**Hand-over after the customer visit: tracked programmable brick robot**

The customer is a toy brand that has its kits made under contract. It wants a small tank that children from eight build from pin-and-beam bricks, drive from the brand's 2.4 GHz handset or phone app, and program with simple moves. Afterwards they take it apart and use the pieces in models of their own.

- **Volume and price:** 50,000 kits a year, 17 euros ex works, boxed.
- **Size:** it must stand in a shop display bay 250 mm long, 160 mm wide and 200 mm high. Ready to drive, no more than 650 g.
- **Driving:** at least 0.1 m/s on a hard floor. It turns on the spot, on carpet too, and pushes light toys aside with at least 0.5 N.
- **Show:** the turret looks from side to side, at least 10 degrees each way, and the gun barrel spins.
- **Supply:** 3.7 V, rechargeable from any 5 V USB-C charger. At least 25 minutes of hard driving.
- **Fits the bricks that children already own:** 8.0 mm pitch; bricks 9.6 and plates 3.2 high; studs 4.9 across and 1.8 high; pin holes 4.9 with a 6.2 x 0.8 recess; cross axles 4.8 across with 1.8 arms; rods 3.2.
- **Hands:** no joint that the child makes may need more than 40 N.
- **Safety:** EN 71-1 and EN IEC 62115. The cell may be reached only with a tool, no loose piece may reach it, and nothing but the door and the cell may come loose when its compartment is opened.
- **Use:** indoors, 5 to 35 °C, dust and carpet fluff, no water.

The maker is a contract toy factory with a tool room, injection, blow and rotational moulding, pad printing, ultrasonic welding, light presswork and an electronics line. Local suppliers cover springs, turned parts, wire, motors, cells, foam, textiles and packaging.

---

**What the tracks have to do**

The hardest steady case is turning on the spot on carpet. I take the full 650 g (6.4 N), a friction of 0.8, 96 mm of track on the floor and tracks 104 mm apart. The scrubbing moment is 0.8 × 6.4 × 0.096 / 4 = 0.12 N m, so each track pulls with 0.12 / 0.104 = 1.2 N. The sprocket carries the track 120 mm a turn, an effective radius of 19.1 mm, which makes 0.023 N m. Half of the 0.5 N push adds 0.005. Fluff and hinge friction are unknown, so I rate each track's drive at 0.05 N m and allow 0.1 for short peaks.

**Three motors between two tracks**

Each track is 38 mm wide, so the 160 mm limit leaves 84 mm between them. Two size 130 motors end to end, with their gears outboard, need 2 × (27 + 19.4) = 93 mm, which doesn't fit. I lay the motors across the robot but one behind another, with the gears along the two side walls. The drive unit becomes 63.8 mm wide, 120 mm long without its front lugs, and 36.7 mm high without its roof details. The tracks come out 142 mm wide overall.

Separate motor bricks would be more flexible for the child, but each needs its own case and an outside lead. One closed unit keeps all wires away from tracks and fingers. Its roof has studs and its sides have pin holes, so it builds like any other piece.

**Gears that survive a stalled track**

The motor turns at 9,000 rpm unloaded. The stages 9/36, 10/36, 10/36 and 9/16, the last through a 30-tooth idler, give 92 to 1. At 0.05 N m the sprocket turns at about 75 rpm, or 0.15 m/s. The motor gives about 3.9 mN m per ampere above its idle 0.1 A. At 60 % gear efficiency a track then draws 0.1 + 0.05 / (0.0039 × 0.6 × 92) = 0.33 A.

A child will hold the tracks. At 0.1 N m the 16-tooth output gear, 4.8 mm in pitch radius, takes 21 N on teeth 5.35 mm wide. In module 0.6, with a form factor of 0.26, that is 21 / (5.35 × 0.6 × 0.26) = 25 MPa, against 65 at which acetal yields. A full stall at 1.2 A would give 2.4 times as much, about 60 MPa. So the board limits each track motor to 0.56 A, and I save a slip clutch. Should the gears lose nothing, that limit still gives only 25 / 0.6 = 42 MPa. Whether the teeth last through repeated stalls has to be worked out from acetal's fatigue strength, and tested.

The step gears and idlers are acetal and run on fixed 2 mm steel pins. The motor pinions and the crown pinion are PA6, so that these fast or angled meshes pair unlike plastics. All three trains share their first three ratios and the same two small step gears, which saves tools.

The output gear runs in a bearing at each end and takes the sprocket's acetal axle in a cross socket. At 0.1 N m the axle's 1.8 mm arms see about 100 × 1.8 / 15 = 12 MPa in torsion. A track beam carries the axle again outside the case.

**Tracks that a child can lengthen**

A rubber band would grip better, but it fixes the distance between the axles, and the pieces must serve other models. I use links of 12 mm pitch, 26 to a loop. A 3 mm bar snaps through a 2.4 mm mouth into two open clips. Acetal takes this flexing and slides well in the hinges. The price is grip: on a smooth floor I count on a friction of only 0.2. The sprockets are ABS with ten notches.

**One motor for turret and barrel**

A turret fixed to a motor shaft would whirl the gun round, and it would need a sensor to stop at an angle. A fourth motor would cost a gear train and a plug. Instead, the third motor turns an upright axle, the mast, through 104 to 1. Two things hang on it:

- A 24-tooth gear drives a 40-tooth one 32 mm behind it, which is exactly four grid units. A crank pin 8 mm off centre runs in a fork under the turret. The swing is asin(8/32) = 14.5 degrees each way; the bush has 0.4 mm of play a side in the fork, which leaves 13.7. No switch is needed, and the motor never reverses.
- A pair of 12-tooth bevel gears spins the barrel at the mast's speed, about 67 rpm.

The turret's weight rests on two smooth tiles on the deck. A 15.3 mm hub centres it on the mast, and a bush above holds it down. No wire crosses the turning joint.

**Joints that hold, yet come apart by hand**

A cross hole that gripped an axle all round would take more force to push on, and every further hole adds to it. Mine presses on two opposite tips only, by 0.02 mm a side, or 0.035 in bushes and thin beams. The flanks carry the torque. Pins have split ends with 0.25 mm lips, and low ribs that press 0.04 mm a side in a 4.9 hole so that frames don't rattle.

Pins, axles and bushes are acetal, for spring and low friction. Bricks, beams and panels are ABS, which holds size and colour. The clear bricks and the canopy are polycarbonate.

**Moulds at 50,000 kits**

Every piece of ABS, acetal, PA6 or polycarbonate that the factory makes is injection moulded. The links alone come to 2.6 million a year. One cavity at a 15 s cycle would need 10,800 hours, more than a year has, so links and pins get multi-cavity tools. The moulds must hold 0.01 mm at mating faces.

Moulding asks for 0.6 degrees of draft on most walls. Beam holes are cored from both ends and are narrowest in the middle. Pins and axles lie in the parting face. Brick undersides are hollow, which saves plastic and forms the stud grip.

**Keeping the child away from the cell**

A 3.7 V, 500 mAh pouch cell lies flat in a walled bay in the belly. Putting it in the turret would mean wires through the swinging joint. The rear track axle ends right beside the bay, so its hole is blind with a 1.2 mm floor, and no axle can be pushed through into the cell. The cover lies on ledges, so a knock on the belly goes into the case. Its two M2 screws go into brass inserts and are kept in the cover by small washers. A foam pad on the cover holds the cell still.

**Bought parts and leads**

Bought are the motors, steel pins, cell, connectors, USB-C socket, slide switch, screws, washers and inserts, and the corrugated hose, which is decoration. Two wires run to each motor and three to the cell, the third for a thermistor that stops charging outside 0 to 45 °C. The leads lie in loops, long enough to plug in beside the open case.

**Building and repair**

The factory presses inserts and steel pins into each case half, adds the gears, slowest first, shuts them in with a plate and sets the motors. The board slides into its grooves, three screws close the case, and the cell goes in from below. The child adds running gear, hull, plough, turret and tracks. A cell change takes two screws; a broken link is unclipped.

**Check against the brief**

- **Size:** met. 214 mm long at the worst turret angle, 142 wide, 178 high with the antennas upright.
- **Mass:** estimated at 550 g; to be weighed.
- **Handset, app and programs:** the board carries a radio controller, but its firmware isn't part of this design; to be tested.
- **Speed:** met by calculation, 0.15 m/s at rated load.
- **Turning on carpet:** 0.023 N m needed, 0.05 rated; to be tested with fluff.
- **Push:** grip allows about 0.2 × 5.4 = 1.1 N; to be tested. The plough's lower edge runs level 7 mm up, and 8.5 at its rounded corners, so it meets single bricks lying flat, which are 9.6 high; an edge 13 mm up would clear even their studs by 1.6 mm. Whether it catches on carpet is to be tested.
- **Turret and barrel:** met, 13.7 degrees each way; the barrel spins.
- **Supply and running time:** The 3.7 V and the USB-C socket are met; charging from different chargers is to be tested. Two tracks at 0.33 A, the mast at 0.22 and the radio at 0.02 give 0.5 / 0.9 = 33 minutes; to be tested.
- **Brick fit:** met in the nominal sizes; the moulds must prove the grip.
- **Hand force:** the plough's axle through eight holes is estimated at 33 N; this and the track clips are to be tested.
- **Cell access:** the cover needs a screwdriver, and its screws and pad stay on it. But the rear slot for switch and lamps is 3.6 mm high and lets in a loose 3.2 mm rod above the board; that it can't get round the board to the cell isn't shown. Before release the slot must become lower than the rod or get a closed lamp window. Both safety standards are to be tested.
- **Indoor use:** plain, unsealed bearings suit dry rooms; 5 to 35 °C and fluff are to be tested.
- **Price:** not costed, so the 17 euros aren't shown; pieces, moulds, bought parts, assembly and box must be added up before release. Shared gears, one motor for two motions, no encoders and no clutch serve it.

One weak spot stays open: without encoders, programmed moves are only timed and will drift. The customer must be asked how much drift a simple move may have; if timing can't keep to that, each track needs an encoder.

Safe lifting is missed. The turret pulls off if the robot is lifted by it, and the hull can then fall on a child's feet. Before release the turret needs a catch that the child can open, which ties it to the drive unit yet lets it swing. Two things have to be worked out: where the catch holds on the case, since the deck sits there only on studs, and how it clears the ring, fork and crank over the whole swing. Whether the catch and the turret's own joints carry the robot's 6.4 N and a jerk is to be tested. The model below has no catch yet.

design.py (build123d, millimetres) builds the pieces and their assembly, and ends with product, the parts list, where each made piece names the folder of its shop programs. Part 1 of 3:

FILE: design.py
"""Tracked programmable brick robot, built as the tank. The cannon points to -y; the turret turns about z."""
import math
from collections import defaultdict
from contextlib import contextmanager
from functools import cache

from build123d import *


# The brick system: every face that mates has the sizes of the common 8 mm pin-and-beam standard.
# Its studs and axles hold by friction and are meant to come apart by hand; their moulds must keep 0.01 mm.
U, PLAY = 8, 0.1
ONE = U - 2 * PLAY
BRICK_H, PLATE_H, SKIN = 9.6, 3.2, 1.2
STUD_D, STUD_H, STUD_ROOM = 4.9, 1.8, 1.9
HOLE_D, HOLE_Z, CBORE_D, CBORE_H = 4.9, 5.8, 6.2, 0.8
BEAM_W, BAR_D = 7.4, 3.2
AXLE_D, AXLE_ARM = 4.8, 1.8
PIN_D, PIN_BORE, COLLAR_D = 4.8, 3.1, 6
PIN_SLOT, PIN_LEG, LIP, RIB = 1.2, 6.2, 0.25, 0.09  # a split end: its slot and legs, and how far lips and friction ribs stand out
SHORT_PIN_BORE, SHORT_LEG, PIN_CORE = 3.2, 5.3, 6.6
TILE_GROOVE = 0.3
GRIP, FIRM_GRIP, SPRUNG_GRIP = 0.02, 0.035, 0.1  # interference a side: studs, axles and bars; bushes, thin beams, tenons and the gear plates' posts; clips and hoses
# A hole grips an axle, bar or tenon on two sides only, so that a child can push it home
OVAL, SLIP = 0.14, 0.01  # how much longer than wide an oval hole is; play a side at the faces that don't grip
DRAFT = 0.6
LEAN = math.tan(math.radians(DRAFT))
BACKLASH, ROOT_R = 0.2, 0.35  # in modules: for a pair of moulded gears, and the fillet at a tooth's root

# Tracks
TRACK_X, AXLE_Z, FRONT_Y, REAR_Y = 52, 24.2, -53, 43
LINK_PITCH, LINK_W, LINK_BAR, NOTCHES = 12, 38, 3, 10  # 26 links to a loop; the play of their hinges gives 2.6 mm of slack, which is drawn taut
PITCH_R = LINK_PITCH / 2 / math.sin(math.pi / NOTCHES)
TREAD_IN, TREAD_OUT, TREAD_NOTCH = 2.2, 3.5, 2
CHEEK_X, CLIP_X, CLIP_R = (3.3, 4.8), (5, 8.6), 2.8
SPROCKET_D, SPROCKET_W, DRUM_D = 40.6, 6, 30

# Hull
ROOF_Z = 53.2
DECK_Z = ROOF_Z + BRICK_H
SIDE_Z = ROOF_Z + HOLE_Z
NOSE_Y, NOSE_Z, NOSE_TILT = -56, SIDE_Z + PLATE_H, 10
CROSS_Y, CROSS_Z = -76, 53
PLOUGH_PINS = ((36, -84, CROSS_Z), (4, -92, CROSS_Z - 3 * U))
FENDER_MOUNT = (52, -44, SIDE_Z)
FENDER_TIE = (20, -63.6, 59.5)  # the axle between the fenders, under the nose
FENDER_EDGE, FENDER_SWEEP, FENDER_T = (23.5, -79), 24, 1.6
TAIL_Y = 76
HOSE_D, HOSE_CORE, HOSE_PITCH = 7, 5.6, 3
HOSE_FOOT, HOSE_END = (28, -24, DECK_Z + PLATE_H), (PLAY, 100, 60.5)
HOSE_WAY = ((28.3, -22.4, 75), (32.4, -15, 80.5), (38, 2, 84.5), (38, 26, 83.3), (37.5, 50, 77.5), (35.5, 74, 69.5), (30.5, 90.5, 63.5), (21, 98.5, 61))

# Turret
CRANK_Y, CRANK_TEETH = 32, 40
CRANK_THROW, MAST_TEETH, BEVEL_TEETH = 8, 24, 12  # crank pin, mast gear and bevel teeth
RAIL_X, RAIL_Y, RAIL_Z = 20, -4, DECK_Z + BRICK_H  # two long tiles, on which the turret's fork slides
FORK_Z = RAIL_Z + ONE / 2
BEARING_Z = FORK_Z - 1.5 * U  # the top of the hull's bearings for mast and crank
RING_Z, RING_H, RING_D = DECK_Z + 16.1, 12.5, 61.6
RING_SEAT = FORK_Z + ONE / 2 + 2 * PLAY - RING_Z  # how far the fork reaches up into the ring
CRANK_ROOM = 0.5  # over the crank's bush, where it passes under the ring's rim
MAST_DEPTH = 17.2  # of the mast in its socket
RING_HOLES = ((16, 0), (-16, 0), (0, 20), (0, -20))  # the web inside the ring
EYE_Z = RING_Z + 16.7
TURRET_Z = EYE_Z - HOLE_Z + BRICK_H
BLOCK_H = 16
CANNON_Z = TURRET_Z + BLOCK_H / 2
PANEL_EYE = (4 * U, -3 * U)  # from one eye of a curved panel to the other
ROW_X, ROW_Z = U / 2 - PANEL_EYE[1], EYE_Z + PANEL_EYE[0]
LID_Z = ROW_Z - HOLE_Z + BRICK_H
TOP_Z = LID_Z + 2 * PLATE_H
MUZZLE_Y, RIM_D, RIM_L, RIM_DEPTH = -109.4, 29.8, 13.4, 7.8
ANTENNA_PIVOT, ANTENNA_LEAN, ANTENNA_RANGE = (20, 13.7, TOP_Z - 0.6), 15, (-40, 91)
YOKE_X, WING_Y, WING_RISE, WING_ARM, WING_BEND, WING_SPAN = 20, 28, 24, 24.5, 48, 16
ARM_T, ARM_W = 3.8, 5.4
TENON = (4, 2.2, 3.8)  # between the wing arms

# Drive unit
UNIT_X, UNIT_WALL, UNIT_BOTTOM = 4 * U - PLAY, 1.6, 16.5
UNIT_FRONT, UNIT_REAR = -64, 56
UNIT_LUGS = ((24, -70, AXLE_Z), (28, CROSS_Y + U, CROSS_Z - U))
UNIT_PINS = (FRONT_Y + 5 * U, FRONT_Y + 9 * U)
UNIT_SCREWS = ((-57.4, 47.6), (-14, 47.6), (UNIT_REAR - 6.4, 32.5))
SCREW_SEAT, SPIGOT_D, SPIGOT_H = 2.8, 4, 0.8
WELL_FLOOR = {1: 9.2, -1: SCREW_SEAT}  # the screw bosses are cored from outside to here
PLATE_POSTS = ((-58.8, 32), (-43, 21.6), (15, 46.5), (23.4, 35.8))
PLATE_X, PLATE_T = 12.55, 2
RUN_PLAY, END_PLAY = 0.1, 0.15  # of the gears: across a bearing, and at each end
MODULE, MOTOR_TEETH, PINION_TEETH, WHEEL_TEETH, SHIFT = 0.5, 9, 10, 36, 0.3
LAST_MODULE, LAST_TEETH, IDLER_TEETH, OUTPUT_TEETH = 0.6, 9, 30, 16  # a track's last stage
CROWN_MODULE, CROWN_TEETH, CROWN_D, CROWN_Z = 0.6, 20, 12.4, 40
GEAR_IN, GEAR_OUT = PLATE_X + PLATE_T + END_PLAY, 28.05  # the gears lie between these x
STEP_X = ((19.9, 22.3, GEAR_OUT), (17.4, 19.4, 22.5), (14.9, 16.9, 19.6))  # slowest first: where a wheel begins and ends, and where its pinion ends
LAST_X, GEAR_HUB_D, IDLER_WEB = 22.7, 3.8, 1.8
IDLER_POCKET = (GEAR_OUT - LAST_X - IDLER_WEB) / 2
SHAFT_D, SHAFT_X, SHAFT_L, LAST_SHAFT_L = 2, PLATE_X + 0.65, 14, 18
SHAFT_GRIP = 0.01  # a side: it only stands a pin upright, which the gear plate then shuts in
CROWN_SHAFT_X, CROWN_SHAFT_L, STUB_D, STUB_L = 5.5, 18, 3, 2
COWL_D, COWL_WALL, COWL_X, COWL_GAP = 8.6, 1.3, 3.5, 0.7  # round the crown pinion: its bore, wall and end, and its gap to the mast's wheel
GATE_SINK, GATE_NOTCH = 0.5, 1.8  # a gate on a thrust face lies in a notch so deep and wide
HUB_D, INNER_HUB_D, SOCKET_X = 7.2, 5.2, 24.6
JOURNAL_D = HUB_D + RUN_PLAY
MOTOR_D, MOTOR_FLATS, MOTOR_L, MOTOR_BOSS_D, MOTOR_SHAFT_L = 20, 15, 25, 6, 9.5
MOTOR_X, PINION_L = PLATE_X - 0.05, 7
CELL, CELL_X, CELL_Y = (37, 20, 8), -4.1, 39
BAY_W, BAY_WALL, BAY_TOP = CELL[1] + 1.2, 2.2, 28.5
COVER_T, LEDGE_W, LEDGE_T = 2, 1, 1.2
PAD, PAD_X = (20, 14, 3), -12
HATCH_SCREW, COVER_SCREW_L, INSERT_D, INSERT_L, INSERT_Z = (27.2, 35.6), 10, 3, 4, 23
KEEPER_D, KEEPER_T, KEEPER_Z = 3.6, 0.5, 22.2  # the washer that keeps a screw in the cover, and leaves it free to back out of its insert
BOARD, BOARD_Y, BOARD_Z = (59.6, 30, 1.2), UNIT_REAR - 17.1, 40
MOTOR_SOCKETS = {"left track": -9.4, "mast": 0, "right track": 9.4}  # x along the board's front edge
CELL_SOCKET, USB_X = (15.5, BOARD_Y - 2), -7
SWITCH_BODY, SWITCH_X, SWITCH_Y, SWITCH_TRAVEL = (8.6, 4.4, 4.7), 7, BOARD_Y + 14.9, 2


def polar(length, degrees, start=(0, 0)):
    return start[0] + length * math.cos(math.radians(degrees)), start[1] + length * math.sin(math.radians(degrees))


def train(last, angles):
    """Shaft centres (y, z) from the slowest step gear to the motor."""
    centres = [last]
    for angle, teeth in zip(angles, (PINION_TEETH, PINION_TEETH, MOTOR_TEETH)):
        centres.append(polar(MODULE * (teeth + WHEEL_TEETH) / 2, angle, centres[-1]))
    return centres


OUTPUT_SHAFT = (FRONT_Y, AXLE_Z)
IDLER_SHAFT = polar(LAST_MODULE * (OUTPUT_TEETH + IDLER_TEETH) / 2, 65, OUTPUT_SHAFT)
LAST_SHAFT = polar(LAST_MODULE * (IDLER_TEETH + LAST_TEETH) / 2, 20, IDLER_SHAFT)
CROWN_SHAFT = (0, CROWN_Z)
TRAINS = {  # the side of the unit that it lies in, and its shafts
    "left track": (1, train(LAST_SHAFT, (-70, 40, -50))),
    "right track": (-1, train(LAST_SHAFT, (-10, -115, 175))),
    "mast": (-1, train(CROWN_SHAFT, (-120, -10, 5))),
}


def fixed_shafts(side):
    """The steel pins in one half of the case: centre, length, and the x at which its gear ends."""
    shafts = [(centre, LAST_SHAFT_L, GEAR_OUT) for centre in (IDLER_SHAFT, LAST_SHAFT)]
    return shafts + [(centres[k], SHAFT_L, STEP_X[k][2]) for s, centres in TRAINS.values() if s == side for k in (1, 2)]


SUB, AND = Mode.SUBTRACT, Mode.INTERSECT
ON_BASE = (Align.CENTER, Align.CENTER, Align.MIN)
ALONG_X, ALONG_Y = (0, 90, 0), (90, 0, 0)


# ---------------------------------------------------------------- shared features
def turned(*outline):
    """A solid of revolution about z from (radius, z) corners."""
    with BuildPart() as part:
        with BuildSketch(Plane.XZ):
            Polygon(*outline, align=None)
        revolve(axis=Axis.Z)
    return part.part


@cache
def peg(d, height):
    """A round boss or core pin on z = 0, with draft."""
    return turned((0, 0), (d / 2, 0), (d / 2 - abs(height) * LEAN, height), (0, height))


@cache
def barrel(d, length):
    """A round boss about the origin, with draft both ways."""
    end = d / 2 - length / 2 * LEAN
    return turned((0, -length / 2), (end, -length / 2), (d / 2, 0), (end, length / 2), (0, length / 2))


@cache
def bore(d, length):
    """A hole made by two core pins that meet in its middle."""
    end = d / 2 + length / 2 * LEAN
    return turned((0, -length / 2), (end, -length / 2), (d / 2, 0), (end, length / 2), (0, length / 2))


@cache
def pin_hole(length=ONE, past=0.1):
    """The standard pin hole, counterbored at both ends."""
    seat = length / 2 - CBORE_H
    half = [(HOLE_D / 2 + seat * LEAN, seat), (CBORE_D / 2, seat), (CBORE_D / 2 + (CBORE_H + past) * LEAN, length / 2 + past), (0, length / 2 + past)]
    return turned(*[(r, -z) for r, z in half[::-1]], (HOLE_D / 2, 0), *half)


def blind_hole():
    """A bearing hole one unit deep, with its floor on z = 0 and a counterbore at its mouth."""
    seat = ONE - CBORE_H
    return turned((0, 0), (HOLE_D / 2, 0), (HOLE_D / 2 + seat * LEAN, seat), (CBORE_D / 2, seat), (CBORE_D / 2 + CBORE_H * LEAN, ONE), (0, ONE))


def cross():
    """The section of a cross axle."""
    with BuildSketch() as section:
        Rectangle(U, AXLE_ARM)
        Rectangle(AXLE_ARM, U)
        Circle(AXLE_D / 2, mode=AND)
    return section.sketch


def cross_slots(depth, grip=GRIP, draft=DRAFT):
    """Two crossed slots from z = 0 up. Their flanks drive an axle; the ends of the one along x are the flats that press on it."""
    grow, width = depth * math.tan(math.radians(draft)), AXLE_ARM + 2 * SLIP
    with BuildPart() as slots:
        for size in ((AXLE_D - 2 * grip, width), (width, U)):
            with BuildSketch():
                Rectangle(*[side + 2 * grow for side in size])
            extrude(amount=depth, taper=draft)
    return slots.part


def oval_bore(d, depth, draft=0):
    """A hole from z = 0 up, which presses on a shaft of diameter d along x and clears it along y."""
    with BuildPart() as bore:
        with BuildSketch():
            SlotCenterToCenter(OVAL, d + 2 * (depth * math.tan(math.radians(draft)) - GRIP), rotation=90)
        extrude(amount=depth, taper=draft)
    return bore.part


@cache
def cross_socket(depth, grip=GRIP):
    """A cross hole from z = 0 up, which grips the axle at its inner end."""
    with BuildPart() as hole:
        add(cross_slots(depth, grip))
        add(peg(AXLE_D + 2 * (SLIP + depth * LEAN), depth), mode=AND)
    return hole.part


@cache
def drive_socket(depth):
    """A cross hole from z = 0 up, whose inner half is straight and grips all along."""
    with BuildPart() as hole:
        for length, draft in ((depth / 2, DRAFT), (depth, 0)):
            add(cross_slots(length, draft=draft) & oval_bore(AXLE_D, length, draft))
    return hole.part


@cache
def cross_hole(length=ONE, grip=GRIP):
    """A cross hole right through, which grips the axle in its middle."""
    with BuildPart() as hole:
        with Locations((0, 0, -length / 2)):
            add(cross_socket(length / 2, grip))
        mirror(about=Plane.XY)
    return hole.part


def tooth_outline(teeth, module, shift=0.0, cone=0.0, phase=0.0):
    """Involute teeth of 20 degrees, the first on +x. With a pitch cone: their cut square to the axis, at the pitch circle."""
    tilt = math.radians(cone)
    pitch = module * teeth / 2 / math.cos(tilt)
    pressure = math.radians(20)
    base, root, tip = pitch * math.cos(pressure), pitch - (1.25 - shift) * module, pitch + (0.95 + shift) * module
    thickness = module * (math.pi / 2 + 2 * shift * math.tan(pressure) - BACKLASH / 2)

    def flank(radius):
        roll = math.acos(min(base / radius, 1))
        half = thickness / 2 / pitch + math.tan(pressure) - pressure - math.tan(roll) + roll
        return radius * math.cos(tilt) / (1 - (radius - pitch) * math.tan(tilt) ** 2 / pitch), math.degrees(half / math.cos(tilt))

    blend = ROOT_R * module
    start = max(base, root + blend)
    (floor, _), (shoulder, neck), *curve = [flank(r) for r in (root, root + blend, start, (start + tip) / 2, tip)]
    spread = math.degrees(blend / floor)
    foot = [(floor, neck + spread), (floor + 0.3 * (shoulder - floor), neck + 0.3 * spread), (shoulder, neck)]
    with BuildLine() as tooth:
        for side in (-1, 1):
            fillet_points, points = [[polar(r, side * half) for r, half in arc] for arc in (foot, curve)]
            ThreePointArc(*fillet_points)
            ThreePointArc(*points)
            if root + blend < base:
                Line(fillet_points[2], points[0])
        Line(*[polar(curve[2][0], side * curve[2][1]) for side in (-1, 1)])
        Line(polar(*foot[0]), polar(floor, 360 / teeth - foot[0][1]))
    with BuildSketch() as outline:
        make_face([edge.rotate(Axis.Z, phase + 360 * k / teeth) for k in range(teeth) for edge in tooth.edges()])
    return outline.sketch


def bevel_teeth(teeth, mate, module, shift, front, back, outside):
    """Straight bevel teeth from z = front to back; the cones' apex is the origin."""
    outline = tooth_outline(teeth, module, shift, math.degrees(math.atan2(teeth, mate)))
    with BuildPart() as gear:
        loft([Pos(0, 0, z) * scale(outline, z / (module * mate / 2), about=(0, 0, 0), mode=Mode.PRIVATE) for z in (front, back)], ruled=True)
        Cylinder(outside / 2, back, align=ON_BASE, mode=AND)
    return gear.part


# ---------------------------------------------------------------- pins, axles, bushes, beams
def pin_end(end):
    """(radius, z) of a shank's chamfered end, which stands at z = end."""
    return [(PIN_D / 2, end - math.copysign(0.35, end)), (PIN_D / 2 - 0.2, end), (0, end)]


def lips(end):
    """A crescent on each leg, which lies in a hole's counterbore. Pinched, the two are no wider than the shank;
    they lead in at 30 degrees and out at 45, so that the pin goes in and comes out by hand."""
    crest, way = PIN_D / 2, math.copysign(1, end)
    outline = ((0, CBORE_H + 0.1), (crest - LIP - 0.1, CBORE_H + 0.1), (crest, CBORE_H - LIP), (crest, CBORE_H - LIP - 0.07), (crest - LIP - 0.02, 0), (0, 0))
    with BuildPart() as part:
        with Locations((LIP, 0, 0), (-LIP, 0, 0)):
            add(turned(*[(r, end - way * back) for r, back in outline]))
    return part.part


def friction_ribs(middle, length):
    """Four low ribs on the sprung part of a shank, which press in a 4.9 hole."""
    radius, half = 0.6, length / 2
    with BuildPart() as part:
        with Locations(*[(*polar(PIN_D / 2 + RIB - radius, angle), middle) for angle in (40, 140, 220, 320)]):
            add(turned((0, -half), (0.4, -half), (radius, 0.4 - half), (radius, half - 0.4), (0.4, half), (0, half)))
    return part.part


def pin_slot(middle, length):
    """A round-ended slot through a pin, along y."""
    with BuildPart() as part:
        with BuildSketch(Plane.XZ):
            with Locations((0, middle)):
                SlotOverall(length, PIN_SLOT, rotation=90)
        extrude(amount=U / 2, both=True)
    return part.part


def collar(z):
    return [(PIN_D / 2, z - 0.75), (COLLAR_D / 2, z - 0.75), (COLLAR_D / 2, z + 0.75), (PIN_D / 2, z + 0.75)]


def pin(units):
    """A hollow friction pin with split ends; the collar lies one unit from the -z end. A third unit has ribs of its own, sprung by a closed slot."""
    end = units * U / 2 - PLAY
    with BuildPart() as part:
        add(turned(*pin_end(-end)[::-1], *collar(U - units * U / 2), *pin_end(end)))
        for way in (1, -1):
            add(lips(way * end))
            add(friction_ribs(way * (end - 3), 3.4))
            add(pin_slot(way * end, 2 * PIN_LEG), mode=SUB)
        if units > 2:
            add(friction_ribs(0.6, 3))
            add(pin_slot(0.7, 7.2), mode=SUB)
        add(bore(PIN_BORE - end * LEAN, 2 * end), mode=SUB)
    return part.part


def make_pin():
    return pin(2)


def make_short_pin():
    """One unit below the collar and half a unit above it, for a thin beam; the upper slot runs on through the collar."""
    low, high = PLAY - U, U / 2 - PLAY
    with BuildPart() as part:
        add(turned(*pin_end(low)[::-1], *collar(0), *pin_end(high)))
        add(friction_ribs(low + 3, 3.4))
        add(friction_ribs(U / 4, 1.8))
        for end in (low, high):
            add(lips(end))
            add(pin_slot(end, 2 * SHORT_LEG), mode=SUB)
        with Locations((0, 0, (low + high) / 2)):
            add(bore(SHORT_PIN_BORE, high - low), mode=SUB)
    return part.part


def make_long_pin():
    return pin(3)


def axle(units):
    end = units * U / 2 - 2 * PLAY
    with BuildPart() as part:
        extrude(cross(), amount=end, both=True)
        add(turned((0, -end), (1.9, -end), (3, 1.1 - end), (3, end - 1.1), (1.9, end), (0, end)), mode=AND)
    return part.part


def make_axle_2():
    return axle(2)


def make_axle_3():
    return axle(3)


def make_axle_4():
    return axle(4)


def make_axle_5():
    return axle(5)


def make_axle_6():
    return axle(6)


def make_axle_7():
    return axle(7)


def make_axle_8():
    return axle(8)


def make_axle_10():
    return axle(10)


def make_axle_16():
    return axle(16)


def make_stop_axle():
    """Four units long, with a flat head on z = 0."""
    with BuildPart() as part:
        with Locations((0, 0, 0.8 - 2 * U)):
            add(axle(4))
        Cylinder(COLLAR_D / 2, 0.9, align=ON_BASE)
    return part.part


def make_axle_pin():
    """A pin below z = 0 and a cross axle above."""
    end = U - PLAY
    with BuildPart() as part:
        add(axle(2))
        split(bisect_by=Plane.XY, keep=Keep.TOP)
        add(turned(*pin_end(-end)[::-1], *collar(0)[:2], (COLLAR_D / 2, 0), (0, 0)))
        add(lips(-end))
        add(friction_ribs(3 - end, 3.4))
        add(pin_slot(-end, 2 * PIN_LEG), mode=SUB)
        with Locations((0, 0, -end)):
            add(peg(PIN_BORE, PIN_CORE), mode=SUB)
    return part.part


def spool(length):
    """The outside of a bush: a waist between two flanges."""
    half = [(3.25, length / 2 - 1.2), (BEAM_W / 2, length / 2 - 1), (BEAM_W / 2, length / 2), (0, length / 2)]
    return turned(*[(r, -z) for r, z in half[::-1]], *half)


def make_bush():
    """Slit, so that it springs on its axle; one flange is notched to stand between four studs."""
    with BuildPart() as part:
        add(spool(ONE))
        add(cross_hole(ONE, FIRM_GRIP), mode=SUB)
        Box(1.1, U, 4.4, mode=SUB)
        with Locations((0, 0, -ONE / 2)), PolarLocations(5.75, 4, 45):
            Cylinder(STUD_D / 2, 2 * STUD_H, mode=SUB)
    return part.part


def make_half_bush():
    with BuildPart() as part:
        add(spool(ONE / 2))
        add(cross_hole(ONE / 2, FIRM_GRIP), mode=SUB)
    return part.part


@cache
def beam_recesses():
    """The two small pockets below z = 0 between a pair of holes."""
    with BuildPart() as pockets:
        with BuildSketch():
            Rectangle(2.4, 5.8)
            Rectangle(2.4, 2.2, mode=SUB)
            with GridLocations(U, U, 2, 1):
                Circle(3.75, mode=SUB)
        extrude(amount=-CBORE_H, taper=DRAFT)
    return pockets.part


def beam(holes, thickness=ONE, keyed_ends=False):
    """A beam along x with its holes along z, and small recesses between them."""
    places = [((k - (holes - 1) / 2) * U, 0) for k in range(holes)]
    with BuildPart() as part:
        with BuildSketch():
            SlotCenterToCenter((holes - 1) * U, BEAM_W)
        extrude(amount=thickness / 2, both=True, taper=DRAFT)
        with Locations(Rot(0, 0, 0), Rot(180, 0, 0)), Locations((0, 0, thickness / 2)), GridLocations(U, U, holes - 1, 1):
            add(beam_recesses(), mode=SUB)
        with Locations(*(places[1:-1] if keyed_ends else places)):
            add(pin_hole(thickness), mode=SUB)
        if keyed_ends:
            with Locations(places[0], places[-1]):
                add(cross_hole(thickness, FIRM_GRIP), mode=SUB)
    return part.part


def make_beam_2():
    return beam(2)


def make_beam_7():
    return beam(7)


def make_beam_8():
    return beam(8)


def make_beam_10():
    return beam(10)


def make_beam_11():
    return beam(11)


def make_thin_beam_5():
    return beam(5, ONE / 2, keyed_ends=True)


def make_thin_beam_7():
    return beam(7, ONE / 2)


def make_sleeve():
    with BuildPart() as part:
        add(barrel(ONE, ONE))
        add(pin_hole(), mode=SUB)
    return part.part


def make_joiner():
    """Takes a pin from each end; their lips catch in the window."""
    with BuildPart() as part:
        Cylinder(ONE / 2, 2 * U - 2 * PLAY)
        add(bore(HOLE_D, 2 * U), mode=SUB)
        with Locations((0, 0, U - PLAY), (0, 0, PLAY - U)):
            Cylinder(CBORE_D / 2, 2 * CBORE_H, mode=SUB)
        Box(PIN_D + 2 * LIP + 0.4, U, 2 * (CBORE_H + PLAY), mode=SUB)
    return part.part


CROSS_BLOCKS = {2: "+o", 3: "+o+", 5: "-o-o+"}  # o: pin hole along z, -: pin hole along y, +: cross hole along y


def cross_block(units):
    with BuildPart() as part:
        with BuildSketch(Plane.XZ):
            SlotCenterToCenter((units - 1) * U, ONE)
            if CROSS_BLOCKS[units][-1] == "o":
                with Locations(((units - 1) * U / 2, 0)):
                    RectangleRounded(ONE, ONE, 1)
        extrude(amount=ONE / 2, both=True)
        for k, kind in enumerate(CROSS_BLOCKS[units]):
            with Locations(((k - (units - 1) / 2) * U, 0)):
                add(cross_hole() if kind == "+" else pin_hole(), rotation=(0, 0, 0) if kind == "o" else ALONG_Y, mode=SUB)
                if kind == "o" and units > 3:
                    with Locations((0, ONE / 2, 0), (0, -ONE / 2, 0)):
                        Box(6.4, 1.2, 5, mode=SUB)
    return part.part


def make_cross_block_2():
    return cross_block(2)


def make_cross_block_3():
    return cross_block(3)


def make_cross_block_5():
    return cross_block(5)


def make_eye_socket():
    """A pin hole along z, and a socket for an axle that comes from +x."""
    reach = 1.5 * U - PLAY
    with BuildPart() as part:
        add(barrel(ONE, ONE))
        with Locations((reach / 2, 0, 0)):
            Cylinder(3.5, reach, rotation=ALONG_X)
        add(pin_hole(), mode=SUB)
        with Locations((reach, 0, 0)):
            add(drive_socket(U), rotation=(0, -90, 0), mode=SUB)
    return part.part


# ---------------------------------------------------------------- bricks, plates, tiles, slopes
def block(nx, ny, height):
    with BuildPart() as part:
        with BuildSketch():
            Rectangle(nx * U - 2 * PLAY, ny * U - 2 * PLAY)
        extrude(amount=height, taper=DRAFT)
    return part.part


def tube(height):
    """The tube under a brick, which four studs grip."""
    outer, inner = U / math.sqrt(2) - STUD_D / 2 + GRIP, 2.2
    return turned((inner, 0), (outer, 0), (outer + height * LEAN, height), (inner - height * LEAN, height))


@cache
def room(nx, ny, depth):
    # The hollow under a brick, whose walls and tubes or pins grip the studs below
    post = U / 2 - STUD_D / 2 + GRIP
    with BuildPart() as part:
        with BuildSketch():
            Rectangle((nx - 1) * U + STUD_D - 2 * GRIP, (ny - 1) * U + STUD_D - 2 * GRIP)
        extrude(amount=depth, taper=DRAFT)
        if nx * ny > 1:
            with GridLocations(U, U, max(nx - 1, 1), max(ny - 1, 1)):
                add(tube(depth) if min(nx, ny) > 1 else turned((0, 0), (post, 0), (post + depth * LEAN, depth), (0, depth)), mode=SUB)
    return part.part


@cache
def stud(hollow=False):
    inside = STUD_D / 2 - 1.05 if hollow else 0
    return turned((inside, 0), (STUD_D / 2, 0), (STUD_D / 2, STUD_H - 0.15), (STUD_D / 2 - 0.15, STUD_H), (inside, STUD_H))


def brick(nx, ny, height=BRICK_H, studs=True):
    with BuildPart() as part:
        add(block(nx, ny, height))
        add(room(nx, ny, height - SKIN), mode=SUB)
        if studs:
            with Locations((0, 0, height)), GridLocations(U, U, nx, ny):
                add(stud())
        else:
            chamfer(part.edges().group_by(Axis.Z)[-1], 0.2)
            with BuildSketch():  # the groove for a fingernail
                Rectangle(nx * U, ny * U)
                Rectangle(nx * U - 2 * (PLAY + TILE_GROOVE), ny * U - 2 * (PLAY + TILE_GROOVE), mode=SUB)
            extrude(amount=TILE_GROOVE, mode=SUB)
    return part.part


def make_brick_1x1():
    return brick(1, 1)


def make_brick_1x3():
    return brick(3, 1)


def make_brick_1x4():
    return brick(4, 1)


def make_brick_1x6():
    return brick(6, 1)


def make_brick_2x2():
    return brick(2, 2)


def make_plate_1x2():
    return brick(2, 1, PLATE_H)


def make_plate_1x4():
    return brick(4, 1, PLATE_H)


def make_plate_1x6():
    return brick(6, 1, PLATE_H)


def make_plate_2x2():
    return brick(2, 2, PLATE_H)


def make_plate_2x4():
    return brick(4, 2, PLATE_H)


def make_plate_2x6():
    return brick(6, 2, PLATE_H)


def make_plate_4x6():
    return brick(6, 4, PLATE_H)


def make_tile_1x2():
    return brick(2, 1, PLATE_H, studs=False)


def make_tile_1x4():
    return brick(4, 1, PLATE_H, studs=False)


def make_tile_2x2():
    return brick(2, 2, PLATE_H, studs=False)


def make_tile_2x4():
    return brick(4, 2, PLATE_H, studs=False)


def holed_brick(studs):
    """A brick along x with pin holes along y between its studs."""
    with BuildPart() as part:
        add(block(studs, 1, BRICK_H))
        add(room(studs, 1, STUD_ROOM), mode=SUB)
        with BuildSketch():
            with GridLocations(U, U, studs, 1):
                Rectangle(1.5, 4.4)
        extrude(amount=6.5, taper=DRAFT, mode=SUB)
        with Locations((0, 0, BRICK_H)), GridLocations(U, U, studs, 1):
            add(stud(hollow=True))
        with Locations((0, 0, HOLE_Z)), GridLocations(U, U, studs - 1, 1):
            add(pin_hole(), rotation=ALONG_Y, mode=SUB)
    return part.part


def make_axle_brick():
    """A 1 x 1 brick with a cross hole along y."""
    with BuildPart() as part:
        add(block(1, 1, BRICK_H))
        add(room(1, 1, STUD_ROOM), mode=SUB)
        with Locations((0, 0, BRICK_H)):
            add(stud(hollow=True))
        with Locations((0, 0, HOLE_Z)):
            add(cross_hole(), rotation=ALONG_Y, mode=SUB)
    return part.part


def make_holed_brick_6():
    return holed_brick(6)


def make_holed_brick_12():
    return holed_brick(12)


SIDE_STUD_Z = BRICK_H - U / 2


def side_stud_brick(studs):
    with BuildPart() as part:
        add(brick(studs, 1))
        with Locations((0, PLAY - ONE / 2, SIDE_STUD_Z)), GridLocations(U, U, studs, 1):
            add(stud(hollow=True), rotation=ALONG_Y)
    return part.part


def make_side_stud_brick_1():
    return side_stud_brick(1)


def make_side_stud_brick_4():
    return side_stud_brick(4)


def under_curve(width, *top):
    """All that lies between z = -8 and a line or arc through (y, z) points."""
    with BuildPart() as part:
        with BuildSketch(Plane.YZ):
            with BuildLine():
                ThreePointArc(*top[:3]) if len(top) > 2 else Line(*top)
                Polyline(*top[min(len(top) - 1, 2):], (top[-1][0], -U), (top[0][0], -U), top[0])
            make_face()
        extrude(amount=width / 2, both=True)
    return part.part


def slope(nx, ny, height, top):
    """A hollow brick without studs, cut to the solid "top"."""
    with BuildPart() as hollow:
        add(room(nx, ny, height))
        with Locations((0, 0, -1.5)):
            add(top, mode=AND)
        add(room(nx, ny, STUD_ROOM))
    with BuildPart() as part:
        add(block(nx, ny, height))
        add(top, mode=AND)
        add(hollow.part, mode=SUB)
    return part.part


def make_curved_slope():
    return slope(2, 2, 7, under_curve(3 * U, (-U, 1.9), (0, 5.3), (U, 2 * PLATE_H)))


def make_wedge_slope():
    return slope(2, 1, 7, under_curve(3 * U, (-U / 2, 1.9), (U / 2, 6.2)))


def round_top(studs):
    height, radius = BRICK_H + PLATE_H, 6.8
    centre = (radius - U / 2, height - radius)
    return slope(studs, 1, height + 1, under_curve((studs + 1) * U, *[polar(radius, a, centre) for a in (180, 135, 90)], (U / 2, height)))


def make_round_top_1():
    return round_top(1)


def make_round_top_4():
    return round_top(4)


def arch_underside():
    """The room under the arched slope, from its foot to its raised end."""
    return under_curve(3 * U, (-U, 2.4), (1.5, 5.4), (U, 2 * PLATE_H), (3 * U, 2 * PLATE_H))


def make_arch_slope():
    with BuildPart() as part:
        add(block(2, 4, BRICK_H + 1))
        add(under_curve(3 * U, (-2 * U, 1.9), (0, 7.8), (2 * U, BRICK_H)), mode=AND)
        add(arch_underside(), mode=SUB)
        with Locations((0, -1.5 * U, 0), (0, 1.5 * U, 2 * PLATE_H)):
            add(room(2, 1, STUD_ROOM), mode=SUB)
    return part.part


def crowned(half_width, half_top, *rows):
    """A crown with bevelled sides, lofted along y through rows of (y, shoulder height, top height)."""
    with BuildPart() as part:
        for y, shoulder, top in rows:
            with BuildSketch(Plane.XZ.offset(-y)):
                side = [(half_width, -U), (half_width, shoulder), (half_top, top)]
                Polygon(*side, *[(-x, z) for x, z in side[::-1]], align=None)
        loft()
    return part.part


def make_scoop_slope():
    with BuildPart() as part:
        add(slope(2, 2, 11, crowned(U, 5, (-U, 1.6, 5), (0, 5, 8.4), (U, 6.2, 9.4))))
        with BuildSketch(Plane.XZ.offset(U - 0.6)):
            Polygon((-6.6, 1.2), (6.6, 1.2), (4.4, 4), (-4.4, 4), align=None)
        extrude(amount=1, mode=SUB)
    return part.part


def make_canopy():
    return slope(4, 3, 11, crowned(2 * U, 5, (-1.5 * U, 2.2, 9.4), (0, 2.2, 8.5), (1.5 * U, 2.2, 4.6)))


def make_grille_slope():
    low, high, pitch = 2.5, 6.2, 3
    with BuildPart() as part:
        add(block(1, 2, 7))
        add(under_curve(2 * U, (-U, low), (U, high)), mode=AND)
        add(room(1, 2, STUD_ROOM), mode=SUB)
        for y in (-3.6 + pitch * k for k in range(4)):
            with Locations((0, y, max(low + (high - low) * (y + U) / (2 * U) - 1.4, 2.85))):
                Box(5, pitch - 0.9, 4, align=ON_BASE, mode=SUB)
    return part.part


def make_eye_plate():
    with BuildPart() as part:
        add(block(1, 2, PLATE_H))
        with BuildSketch(Plane.YZ):
            with Locations((U / 2, HOLE_Z)):
                Circle(BEAM_W / 2)
                Rectangle(BEAM_W, 3, align=(Align.CENTER, Align.MAX))
        extrude(amount=ONE / 2 - PLAY, both=True)
        add(room(1, 2, STUD_ROOM), mode=SUB)
        with Locations((0, -U / 2, PLATE_H)):
            add(stud())
        with Locations((0, U / 2, HOLE_Z)):
            add(pin_hole(), rotation=ALONG_X, mode=SUB)
    return part.part


def make_hose_plate():
    # A plate with a spigot for the hose
    with BuildPart() as part:
        add(brick(1, 1, PLATE_H, studs=False))
        with Locations((0, 0, PLATE_H)):
            add(turned((1.3, 0), (PIN_D / 2 + SPRUNG_GRIP, 0), (PIN_D / 2 + SPRUNG_GRIP, 2.6), (PIN_D / 2 - 0.4, 3), (1.35, 3)))
    return part.part


POST_H = 8.4


def make_post():
    with BuildPart() as part:
        add(spool(POST_H))
        with Locations((0, 0, POST_H / 2)):
            add(oval_bore(BAR_D, POST_H), rotation=(180, 0, 0), mode=SUB)
        with Locations((0, 0, 0.8)):
            Box(1.1, U, 4, mode=SUB)
        with Locations((0, 0, -POST_H / 2)):
            Cylinder(STUD_D / 2 - GRIP, STUD_ROOM, align=ON_BASE, mode=SUB)
    return part.part


def make_post_knob():
    """A bar below z = 0, and a round head with two ears."""
    with BuildPart() as part:
        with Locations((0, 0, -2)):
            Cylinder(BAR_D / 2, 7)
        chamfer(part.edges().sort_by(Axis.Z)[0], 0.3)
        with Locations((0, 0, 3.9)):
            Cylinder(3, 4.2, rotation=ALONG_X)
            Cylinder(1.9, 9, rotation=ALONG_Y)
    return part.part


# ---------------------------------------------------------------- running gear
def make_track_link():
    """Its bar lies along x at the origin, its clips one pitch along y; the tread faces -z."""
    grouser = AXLE_Z - PITCH_R
    middle, half = LINK_PITCH / 2, LINK_W / 2
    with BuildPart() as part:
        with BuildSketch(Plane.XY.offset(-TREAD_OUT)):
            with Locations((0, middle)):
                RectangleRounded(LINK_W, LINK_PITCH - 0.3, 0.6)
            Rectangle(2 * CLIP_X[1] + 0.4, 2 * TREAD_NOTCH, mode=SUB)
        extrude(amount=TREAD_OUT - TREAD_IN)
        with BuildSketch(Plane.XZ.offset(-2.9), Plane.XZ.offset(-10.5)):
            Polygon((10, -TREAD_OUT), (10, -grouser), (half - 1.8, -grouser), (half - 0.4, -TREAD_OUT), align=None)
            mirror(about=Plane.YZ)
        extrude(amount=1.4)
        with BuildSketch(Plane.XY.offset(-TREAD_OUT)):
            with Locations((U, middle), (-U, middle)):
                Circle(3.9)
            with Locations((0, 4.5)):
                Rectangle(9.6, 4.6)
                Rectangle(6.4, 2.4, mode=SUB)
            with Locations((9.6, 1.7), (-9.6, 1.7)):
                Rectangle(1.2, 2.6)
            with Locations((0, 9.9)):
                Rectangle(13, 1.4)
        extrude(amount=TREAD_OUT - grouser)
        with BuildSketch(Plane.YZ.offset(CHEEK_X[0]), Plane.YZ.offset(-CHEEK_X[1])):
            Circle(2)
            Polygon((0, -2), (TREAD_NOTCH, -TREAD_IN), (9.4, -TREAD_IN), (9.2, 2), (0, 2), align=None)
        extrude(amount=CHEEK_X[1] - CHEEK_X[0])
        with BuildSketch(Plane.YZ.offset(CLIP_X[0]), Plane.YZ.offset(-CLIP_X[1])):
            with Locations((LINK_PITCH, 0)):
                Circle(CLIP_R)
                Polygon((-CLIP_R - 0.3, -CLIP_R), (-0.15, -CLIP_R), (-0.15, 0), (-CLIP_R, 0), align=None)
                Circle(LINK_BAR / 2 + 0.1, mode=SUB)
                Polygon((-1.2, 0), (1.2, 0), (1.2, 1.4), (1.9, 3), (-1.9, 3), (-1.2, 1.4), align=None, mode=SUB)
        extrude(amount=CLIP_X[1] - CLIP_X[0])
        with BuildSketch(Plane.XZ.offset(-9.9)):
            Polygon((CLIP_X[1], -TREAD_IN), (CLIP_X[1] + 4, -TREAD_IN), (CLIP_X[1], 0.4), align=None)
            mirror(about=Plane.YZ)
        extrude(amount=0.9)
        Cylinder(LINK_BAR / 2, 2 * CLIP_X[1], rotation=ALONG_X)
        with Locations((U, middle, -grouser), (-U, middle, -grouser)):
            Cylinder(HOLE_D / 2, 2 * (grouser - TREAD_IN), mode=SUB)
            Cylinder(CBORE_D / 2, 2 * CBORE_H, mode=SUB)
    return part.part


def make_sprocket():
    """Ten notches, the first on +x."""
    with BuildPart() as part:
        with BuildSketch():
            Circle(SPROCKET_D / 2)
            with PolarLocations(PITCH_R, NOTCHES):
                Circle(LINK_BAR / 2 + 0.2, mode=SUB)
                Polygon((-0.9, -1.4), (1.4, -2.9), (1.4, 2.9), (-0.9, 1.4), align=None, mode=SUB)
        extrude(amount=SPROCKET_W / 2, both=True)
        add(barrel(DRUM_D, 2 * U - 2 * PLAY))
        with Locations((0, 0, 1.2)):
            add(turned((0, 0), (13.4, 0), (13.6, U), (0, U)), mode=SUB)
        with Locations((0, 0, -1.2)):
            add(turned((0, 0), (13.4, 0), (13.6, -U), (0, -U)), mode=SUB)
        with BuildSketch():
            Circle(U)
            with PolarLocations(U, 6, 30):
                Circle(4.1)
        extrude(amount=ONE / 2, both=True)
        with PolarLocations(U, 6, 30):
            add(pin_hole(), mode=SUB)
        add(cross_hole(), mode=SUB)
    return part.part


def make_rim():
    """A wheel rim: the open drum stands on z = 0, the holed hub closes its far end."""
    hub = RIM_L - RIM_DEPTH
    with BuildPart() as part:
        add(turned((13.3, 0), (RIM_D / 2 - 0.1, 0), (RIM_D / 2, U), (13, U), (12.9, RIM_L), (0, RIM_L), (0, RIM_DEPTH),
                   (12.2, RIM_DEPTH), (12.3, 5.6), (13.2, 5.6)))
        with Locations((0, 0, RIM_DEPTH + hub / 2)):
            with PolarLocations(U, 6):
                add(pin_hole(hub), mode=SUB)
            add(cross_hole(hub), mode=SUB)
    return part.part


def make_knob_wheel():
    with BuildPart() as part:
        with BuildSketch() as lobes:
            Circle(12.5)
            with PolarLocations(12, 6):
                Circle(2.3, mode=SUB)
            fillet([v for v in lobes.vertices() if abs(math.hypot(v.X, v.Y) - 12.5) < 0.01], 0.8)
        extrude(amount=2.1, both=True, taper=DRAFT)
        with BuildSketch():
            Circle(9)
            Circle(7.6, mode=SUB)
            Circle(BEAM_W / 2)
        extrude(amount=ONE / 2, both=True, taper=DRAFT)
        add(cross_hole(), mode=SUB)
    return part.part


ROUND_HOLE_Z = 5
ROUND_STUDS = [(x, y) for x in (-12, -4, 4, 12) for y in (-12, -4, 4, 12) if abs(x * y) < 100]


def make_round_brick():
    """A round 4 x 4 brick with a cross hole, two side holes and notches for the studs below."""
    radius, depth = 2 * U - PLAY, BRICK_H - 1.3
    with BuildPart() as part:
        add(turned((0, 0), (radius, 0), (radius - 0.2, BRICK_H), (0, BRICK_H)))
        add(peg(2 * radius - 3.1, depth), mode=SUB)
        with Locations(*[(x, y) for x in (-U, 0, U) for y in (-U, 0, U) if x or y]):
            add(tube(depth))
        with BuildSketch(Plane.XY.offset(depth)):  # the hub, hollowed where four studs pass
            Circle(3.9)
            with GridLocations(U, U, 2, 2):
                Circle(STUD_D / 2 - GRIP - depth * LEAN, mode=SUB)
        extrude(amount=-depth, taper=DRAFT)
        with BuildSketch():
            for x, y in ROUND_STUDS:
                if abs(x * y) > 16:
                    with Locations(Rot(0, 0, math.degrees(math.atan2(y, x))) * Pos(radius - 0.8, 0)):
                        Rectangle(2.4, 3.8)
        extrude(amount=STUD_ROOM, taper=DRAFT, mode=SUB)
        with Locations((0, 0, BRICK_H)), Locations(*ROUND_STUDS):
            add(stud(hollow=True))
        with Locations((0, 0, BRICK_H / 2)):
            add(cross_hole(BRICK_H), mode=SUB)
        for side in (1, -1):
            with Locations((side * radius, 0, ROUND_HOLE_Z)):
                Cylinder(HOLE_D / 2, 4.4, rotation=ALONG_X, mode=SUB)
                Cylinder(CBORE_D / 2, 1.2, rotation=ALONG_X, mode=SUB)
    return part.part


SPUR_W = 3.7


def spur_gear(teeth, holes, phase=0.0):
    with BuildPart() as part:
        extrude(tooth_outline(teeth, 1, phase=phase), amount=SPUR_W / 2, both=True)
        with BuildSketch():
            Circle(4.6)
            with Locations(*holes):
                Circle(3.8)
        extrude(amount=ONE / 2, both=True)
        with Locations(*holes):
            add(pin_hole(), mode=SUB)
        add(cross_hole(), mode=SUB)
    return part.part


def make_gear_24():
    return spur_gear(MAST_TEETH, [(x, y) for x in (-4.2, 4.2) for y in (-4.2, 4.2)])


def make_gear_40():
    holes = [polar(CRANK_THROW, 90 * k) for k in range(4)] + [polar(14.4, 45 + 90 * k) for k in range(4)]
    return spur_gear(CRANK_TEETH, holes, phase=180 / CRANK_TEETH)


BEVEL_HUB = (4, 4 + ONE)
THRUST_Z = CANNON_Z - BEVEL_HUB[1] - ONE  # the underside of the bush that backs the mast's bevel gear


def make_bevel_gear():
    """The apex of its cone is the origin."""
    with BuildPart() as part:
        add(bevel_teeth(BEVEL_TEETH, BEVEL_TEETH, 1, 0, BEVEL_HUB[0], 7, 13.4))
        add(turned((0, 7), (6.7, 7), (6.7, 8), (BEAM_W / 2, 8), (BEAM_W / 2 - 0.1, BEVEL_HUB[1]), (0, BEVEL_HUB[1])))
        with Locations((0, 0, sum(BEVEL_HUB) / 2)):
            add(cross_hole(), mode=SUB)
    return part.part


def make_collar_gear():
    with BuildPart() as part:
        extrude(tooth_outline(8, 1), amount=ONE / 2, both=True)
        add(turned((0, -4), (4.1, -4), (4.1, -2), (6, -2), (6, 2), (4.1, 2), (4.1, 4), (0, 4)), mode=AND)
        with Locations((0, 0, -ONE / 2)):
            add(oval_bore(BAR_D, ONE), mode=SUB)
    return part.part


# ---------------------------------------------------------------- panels
def make_curved_panel():
    """Nose and turret side: an eye at the origin, the long face along +x, then the short face down to the other eye."""
    eyes = ((0, 0), PANEL_EYE)
    with BuildPart() as part:
        with BuildSketch() as side:
            with BuildLine():
                ThreePointArc((4.9, 3.5), (20, 0.3), (35.6, -6.3))
                Polyline((35.6, -6.3), (35.6, -19.7), (33.2, -19.7), (33.2, -7.8))
                ThreePointArc((33.2, -7.8), (19.4, -2), (4.9, 1.1))
                Line((4.9, 1.1), (4.9, 3.5))
            make_face()
            fillet(side.vertices().sort_by_distance((35.6, -6.3, 0))[0], 1.5)
        extrude(amount=1.5 * U - PLAY, dir=(0, 0, 1), taper=DRAFT)
        mirror(about=Plane.XY)
        with BuildSketch():
            with Locations(*eyes):
                Circle(BEAM_W / 2)
            Polygon((0, 3.6), (0, -3.6), (9, 0.8), (9, 2.4), (4.9, 2.9), align=None)
            Polygon((35.4, -24), (35.4, -15), (33.5, -15), (28.5, -24), align=None)
        extrude(amount=ONE / 2, both=True, taper=DRAFT)
        with BuildSketch():
            Polygon((2.6, 5), (2.6, 2.7), (3.9, 0.9), (8, 2.6), (8, 5), align=None)
            Polygon((37, -21.4), (34.7, -21.4), (32.9, -20.1), (35.4, -15.5), (37, -15.5), align=None)
        extrude(amount=2.8, both=True, mode=SUB)
        with Locations(*eyes):
            add(pin_hole(), mode=SUB)
    return part.part


PLOUGH_FACE, PLOUGH_T = ((-1, -95.9), (20, -93.2), (41, -85.6)), 1.9


def behind_plough(depth):
    """All that lies behind the plough's curved face, moved back by depth."""
    with BuildPart() as part:
        with BuildSketch():
            with BuildLine():
                face = [(x, y + depth) for x, y in PLOUGH_FACE]
                ThreePointArc(*face)
                Polyline(face[2], (60, face[2][1]), (60, -50), (-20, -50), (-20, face[0][1]), face[0])
            make_face()
        extrude(amount=45, both=True)
    return Pos(0, 0, 35) * part.part


def make_plough_left():
    (top_x, top_y, top_z), (low_x, low_y, low_z) = PLOUGH_PINS
    crest, notch = top_z + 11.3, low_z + 11.4
    with BuildPart() as part:
        with BuildSketch(Plane.XZ.offset(70)) as front:
            # the lower edge stays below a brick's height, its rounded corners too
            Polygon((PLAY, 7), (39.8, 7), (39.8, crest), (33, crest), (U, 45.2), (U, notch), (PLAY, notch), align=None)
            fillet(front.vertices().sort_by(Axis.Y)[:2], 1.5)
            fillet(front.vertices().filter_by_position(Axis.X, U - 1, U + 1).sort_by(Axis.Y)[-1], 2)
        extrude(amount=30)
        add(behind_plough(0), mode=AND)
        add(behind_plough(PLOUGH_T), mode=SUB)
        with BuildSketch(Plane.XZ.offset(-low_y + 2.4)):
            with Locations((low_x, notch - 0.9)):
                Rectangle(ONE - 0.2, 1.6)
        extrude(amount=-6.2, taper=DRAFT)
        with BuildSketch(Plane.XY.offset(top_z + 2)):
            with Locations((top_x, top_y)):
                Circle(BEAM_W / 2)
                Polygon((-3.7, 0), (-3.8, -5), (3.7, -1.6), (3.7, 0), align=None)
        extrude(amount=crest - top_z - 2)
        with Locations((top_x, top_y, crest)):
            add(peg(HOLE_D, -6.6), mode=SUB)
            Cylinder(CBORE_D / 2, 2 * CBORE_H, mode=SUB)
        with Locations((top_x - 1.2, top_y - 3.3, crest - 3.8)):
            Box(4.2, 4, 4.2, align=(Align.CENTER, Align.MAX, Align.CENTER), mode=SUB)
        with Locations((top_x, top_y - ONE / 2, top_z)):
            Cylinder(4.4, 4, rotation=ALONG_Y, align=ON_BASE, mode=SUB)
        with Locations(*PLOUGH_PINS):
            add(barrel(ONE - 0.1, ONE), rotation=ALONG_Y)
            add(pin_hole(), rotation=ALONG_Y, mode=SUB)
    return part.part


def make_plough_right():
    return mirror(make_plough_left(), Plane.YZ)


def under_fender(drop):
    """All that lies under the fender's crown, lowered by drop; the crown runs along its swept front edge."""
    crown = under_curve(120, *[(y, DECK_Z - below - drop) for y, below in ((-3, 5.1), (7, 1.5), (19, 0.2), (60, 0.2))])
    return Pos(*FENDER_EDGE) * Rot(0, 0, FENDER_SWEEP) * crown


FENDER_BARREL_Y = (-54.6, -48.2)


def fender_outline(drop):
    """The fender's outline from above, filled up to its crown lowered by drop."""
    front, rear = FENDER_BARREL_Y
    tip, waist = polar(42, FENDER_SWEEP, FENDER_EDGE), FENDER_MOUNT[0] - 1.5
    with BuildPart() as part:
        with BuildSketch(Plane.XY.offset(ROOF_Z)) as plan:
            Polygon(FENDER_EDGE, tip, (54, front + 0.5), (waist, front + 0.5), (waist, rear), (41, rear), (41, -53),
                    (34, -53), (34, -58), (24.2, -60.4), (22, -60.4), (22, -67), align=None)
            fillet(plan.vertices().sort_by(Axis.X)[-1], 3)
        extrude(amount=12)
        add(under_fender(drop), mode=AND)
    return part.part

def make_fender_left():
    mount_x, _, mount_z = FENDER_MOUNT
    front, rear = FENDER_BARREL_Y
    with BuildPart() as part:
        add(fender_outline(0))
        add(under_fender(FENDER_T), mode=SUB)
        with BuildSketch(Plane.XZ.offset(-rear)):
            with Locations((mount_x, mount_z)):
                Circle(3.6)
                Rectangle(3.6, 2.6, align=(Align.MAX, Align.MIN))
        extrude(amount=rear - front)
        with Locations((mount_x, rear, mount_z)):
            add(cross_socket(rear - front), rotation=ALONG_Y, mode=SUB)
        with Locations(Pos(0.5, 0, 0) * Location(FENDER_TIE)):
            Cylinder(3.4, ONE + 1, rotation=ALONG_X)
            with Locations((2.95, 0, 0)):
                Box(2.9, 6.8, 1.8, align=ON_BASE)
        with Locations((FENDER_TIE[0] - ONE / 2, *FENDER_TIE[1:])):
            add(cross_socket(ONE), rotation=ALONG_X, mode=SUB)
    return part.part


def make_fender_right():
    return mirror(make_fender_left(), Plane.YZ)


def make_stub_bush():
    # A bush with an axle stub along +x, which carries a fender
    reach = FENDER_MOUNT[1] - FENDER_BARREL_Y[0] - PLAY
    with BuildPart() as part:
        add(spool(ONE))
        extrude(Plane.YZ * cross(), amount=reach)
        add(cross_hole(ONE, FIRM_GRIP), mode=SUB)
        Box(1.1, U, 4.4, mode=SUB)
    return part.part


# ---------------------------------------------------------------- turret
def make_turret_ring():
    """A ribbed wheel rim on z = 0, with a web that carries four pin holes and a long hub for the mast."""
    top, groove, web = RING_D / 2, RING_D / 2 - 1.7, RING_SEAT + ONE / 2
    ribs = [(groove, 1.2)]
    for z in (2.9, 5.55, 8.2):
        ribs += [(groove, z - 0.1), (top, z), (top, z + 1.4), (groove, z + 1.5)]
    with BuildPart() as part:
        add(turned((groove - 1.7, 0), (top - 1, 0), (top - 1, 1.1), *ribs, (groove, RING_H - 1.3), (top - 0.8, RING_H - 1.2), (top - 0.8, RING_H),
                   (groove - 1.4, RING_H), (groove - 1.6, web + 0.9), (0, web + 0.9), (0, web - 0.9), (groove - 1.8, web - 0.9)))
        with Locations((0, 0, web)):
            with PolarLocations(15.5, 4, 45):
                Box(24.8, 1.2, ONE - 2)
            with Locations(*RING_HOLES):
                add(barrel(9.4, ONE))
                add(pin_hole(), mode=SUB)
        # The hub reaches from the mast's spur gear to the bush that holds the turret down
        low, high = BEARING_Z + U + PLAY - RING_Z, THRUST_Z - PLAY - RING_Z
        with Locations((0, 0, web)):
            add(peg(BEAM_W + 0.2, low - web))
            add(peg(BEAM_W + 0.2, high - web))
        add(turned((0, low), (HOLE_D / 2 + 0.3, low), (HOLE_D / 2, low + 0.3), (HOLE_D / 2, high), (0, high)), mode=SUB)
        with Locations((0, top, 0)):  # a notch for the fork's two beams and the crank's bush
            Box(3 * U + 2 * PLAY, 14, 2 * (FORK_Z + ONE / 2 + CRANK_ROOM - RING_Z), mode=SUB)
    return part.part


def make_twin_eye():
    # Two pin holes along y, two studs on top, and a split stem that snaps into the ring
    top, seat = BRICK_H - HOLE_Z, RING_Z + RING_SEAT + ONE - EYE_Z
    with BuildPart() as part:
        with GridLocations(U, U, 2, 1):
            add(barrel(2 * top - 0.1, ONE), rotation=ALONG_Y)
        with BuildSketch(Plane.XZ):
            Polygon((-7.8, top), (-7.8, 0), (-1.2, 0), (-1.2, seat + 0.1), (1.2, seat + 0.1), (1.2, 0), (7.8, 0), (7.8, top), align=None)
        extrude(amount=ONE / 2, both=True, taper=DRAFT)
        with Locations((0, 0, top - PLAY)), GridLocations(U, U, 2, 1):
            add(stud())
        with Locations((0, 0, seat)):
            add(turned(*pin_end(-ONE)[::-1], (PIN_D / 2, 0), (3.4, 0), (3.4, 1), (0, 1)))
        add(lips(seat - ONE))
        add(pin_slot(seat - ONE, 2 * ONE - 1), mode=SUB)
        with GridLocations(U, U, 2, 1):
            add(pin_hole(), rotation=ALONG_Y, mode=SUB)
    return part.part


def make_cannon_block():
    """A tall 2 x 2 brick with fluted sides, a bearing along y, and a stepped nose."""
    with BuildPart() as part:
        add(block(2, 2, BLOCK_H))
        with Locations((U + 1.5, -1, 0), (-U - 1.5, -1, 0), (U + 1.5, -5, 0), (-U - 1.5, -5, 0)):
            add(turned((0, 0), (2, 0), (2 + BLOCK_H * LEAN, BLOCK_H), (0, BLOCK_H)), mode=SUB)
        add(room(2, 2, STUD_ROOM), mode=SUB)
        with BuildSketch():
            with Locations((5.05, 0), (-5.05, 0)):
                Rectangle(2.5, 12.6)
        extrude(amount=BLOCK_H - SKIN, taper=DRAFT, mode=SUB)
        with BuildSketch(Plane.XY.offset(BLOCK_H)):
            Rectangle(2.8, 12.6)
        extrude(amount=-4.2, taper=DRAFT, mode=SUB)
        with Locations((0, 0, BLOCK_H)), GridLocations(U, U, 2, 2):
            add(stud())
        face = Plane((0, 0.5 - U, BLOCK_H / 2), z_dir=(0, -1, 0), x_dir=(1, 0, 0))
        for size, length in ((15, 3), (13.6, 5.6)):
            with BuildSketch(face):
                Rectangle(size, size)
            extrude(amount=length)
        with Locations(face):
            add(peg(BEAM_W, 8.3))
            add(turned((3.8, 0.6), (5.4, 0.6), (5.5, 5.6), (3.7, 5.6)), mode=SUB)
        with Locations((0, -U / 2, BLOCK_H / 2)):
            add(bore(HOLE_D, 3 * U), rotation=ALONG_Y, mode=SUB)
    return part.part


ANTENNA_EYE_W, FOOT_RISE = 5.6, ANTENNA_PIVOT[2] - TOP_Z + PLATE_H
FOOT_Y = {1: 1.5 * U, -1: 2.5 * U}  # the studs under the front and the rear foot


def antenna_foot(way):
    """A 1 x 1 plate with a cheek toward +x. The front one (way 1) carries the antenna's bar, and the rear one shuts its end."""
    reach, rise, cheek = U, FOOT_RISE, 2.4
    middle = ANTENNA_PIVOT[1] - FOOT_Y[way]
    face = Plane.XZ.offset(way * (ANTENNA_EYE_W / 2 + PLAY) - middle)
    with BuildPart() as part:
        add(brick(1, 1, PLATE_H))
        with BuildSketch(face):
            with Locations((reach, rise)):
                Circle(rise)
            Polygon((3, 0), (reach, 0), (reach, PLATE_H), (3, PLATE_H), align=None)
        extrude(amount=way * cheek)
        if way > 0:
            with Locations(face), Locations((reach, rise)):
                add(turned((0, 0), (BAR_D / 2, 0), (BAR_D / 2, 0.3 - ANTENNA_EYE_W), (BAR_D / 2 - 0.3, -ANTENNA_EYE_W), (0, -ANTENNA_EYE_W)))
    return part.part


def make_front_foot_left():
    return antenna_foot(1)


def make_front_foot_right():
    return mirror(antenna_foot(1), Plane.YZ)


def make_rear_foot_left():
    return antenna_foot(-1)


def make_rear_foot_right():
    return mirror(antenna_foot(-1), Plane.YZ)


HOLDER_L, ROD_L, ROD_DEPTH = 12.4, 36, 8


def make_antenna_holder():
    """A slit eye along y that springs on the front foot's bar, and a sleeve along z for the rod."""
    with BuildPart() as part:
        Cylinder(2.7, ANTENNA_EYE_W, rotation=ALONG_Y)
        add(turned((0, 1), (1.9, 1), (1.9, 3), (2.6, 3.8), (2.6, HOLDER_L), (0, HOLDER_L)))
        Cylinder(BAR_D / 2 - SPRUNG_GRIP, U, rotation=ALONG_Y, mode=SUB)
        with Locations((0, 0, -BAR_D)):
            Box(0.8, U, BAR_D, align=ON_BASE, mode=SUB)
        with Locations((0, 0, HOLDER_L)):
            add(oval_bore(BAR_D, ROD_DEPTH), rotation=(180, 0, 0), mode=SUB)
    return part.part


def make_antenna_rod():
    with BuildPart() as part:
        Cylinder(BAR_D / 2, ROD_L, align=ON_BASE)
        chamfer(part.edges().filter_by(GeomType.CIRCLE), 0.3)
    return part.part


def tenon_socket():
    """A socket from z = 0 down; a rib on each of its two springy walls presses on the tenon, and runs out toward the mouth."""
    depth, radius = TENON[0] + 0.3, 0.6
    with BuildPart() as hole:
        with Locations((0, 0, -depth)):
            Box(TENON[2] + 2 * SLIP, TENON[1] + 2 * SLIP, depth, align=ON_BASE)
        with GridLocations(U, TENON[1] + 2 * (radius - FIRM_GRIP), 1, 2):
            add(turned((0, -depth), (radius, -depth), (radius, -0.4), (0.4, 0), (0, 0)), mode=SUB)
    return hole.part


def arm(length, end):
    """A flat arm along +x that ends in a "tenon" or a "socket"."""
    with BuildPart() as part:
        with BuildSketch():
            Rectangle(length, ARM_T, align=(Align.MIN, Align.CENTER))
        extrude(amount=ARM_W / 2, both=True, taper=DRAFT)
        with Locations((length, 0, 0)):
            if end == "tenon":
                Box(2 * TENON[0], *TENON[1:])
            else:
                add(tenon_socket(), rotation=ALONG_X, mode=SUB)
    return part.part


YOKE_ARM, KNEE_ARM = 12, 8
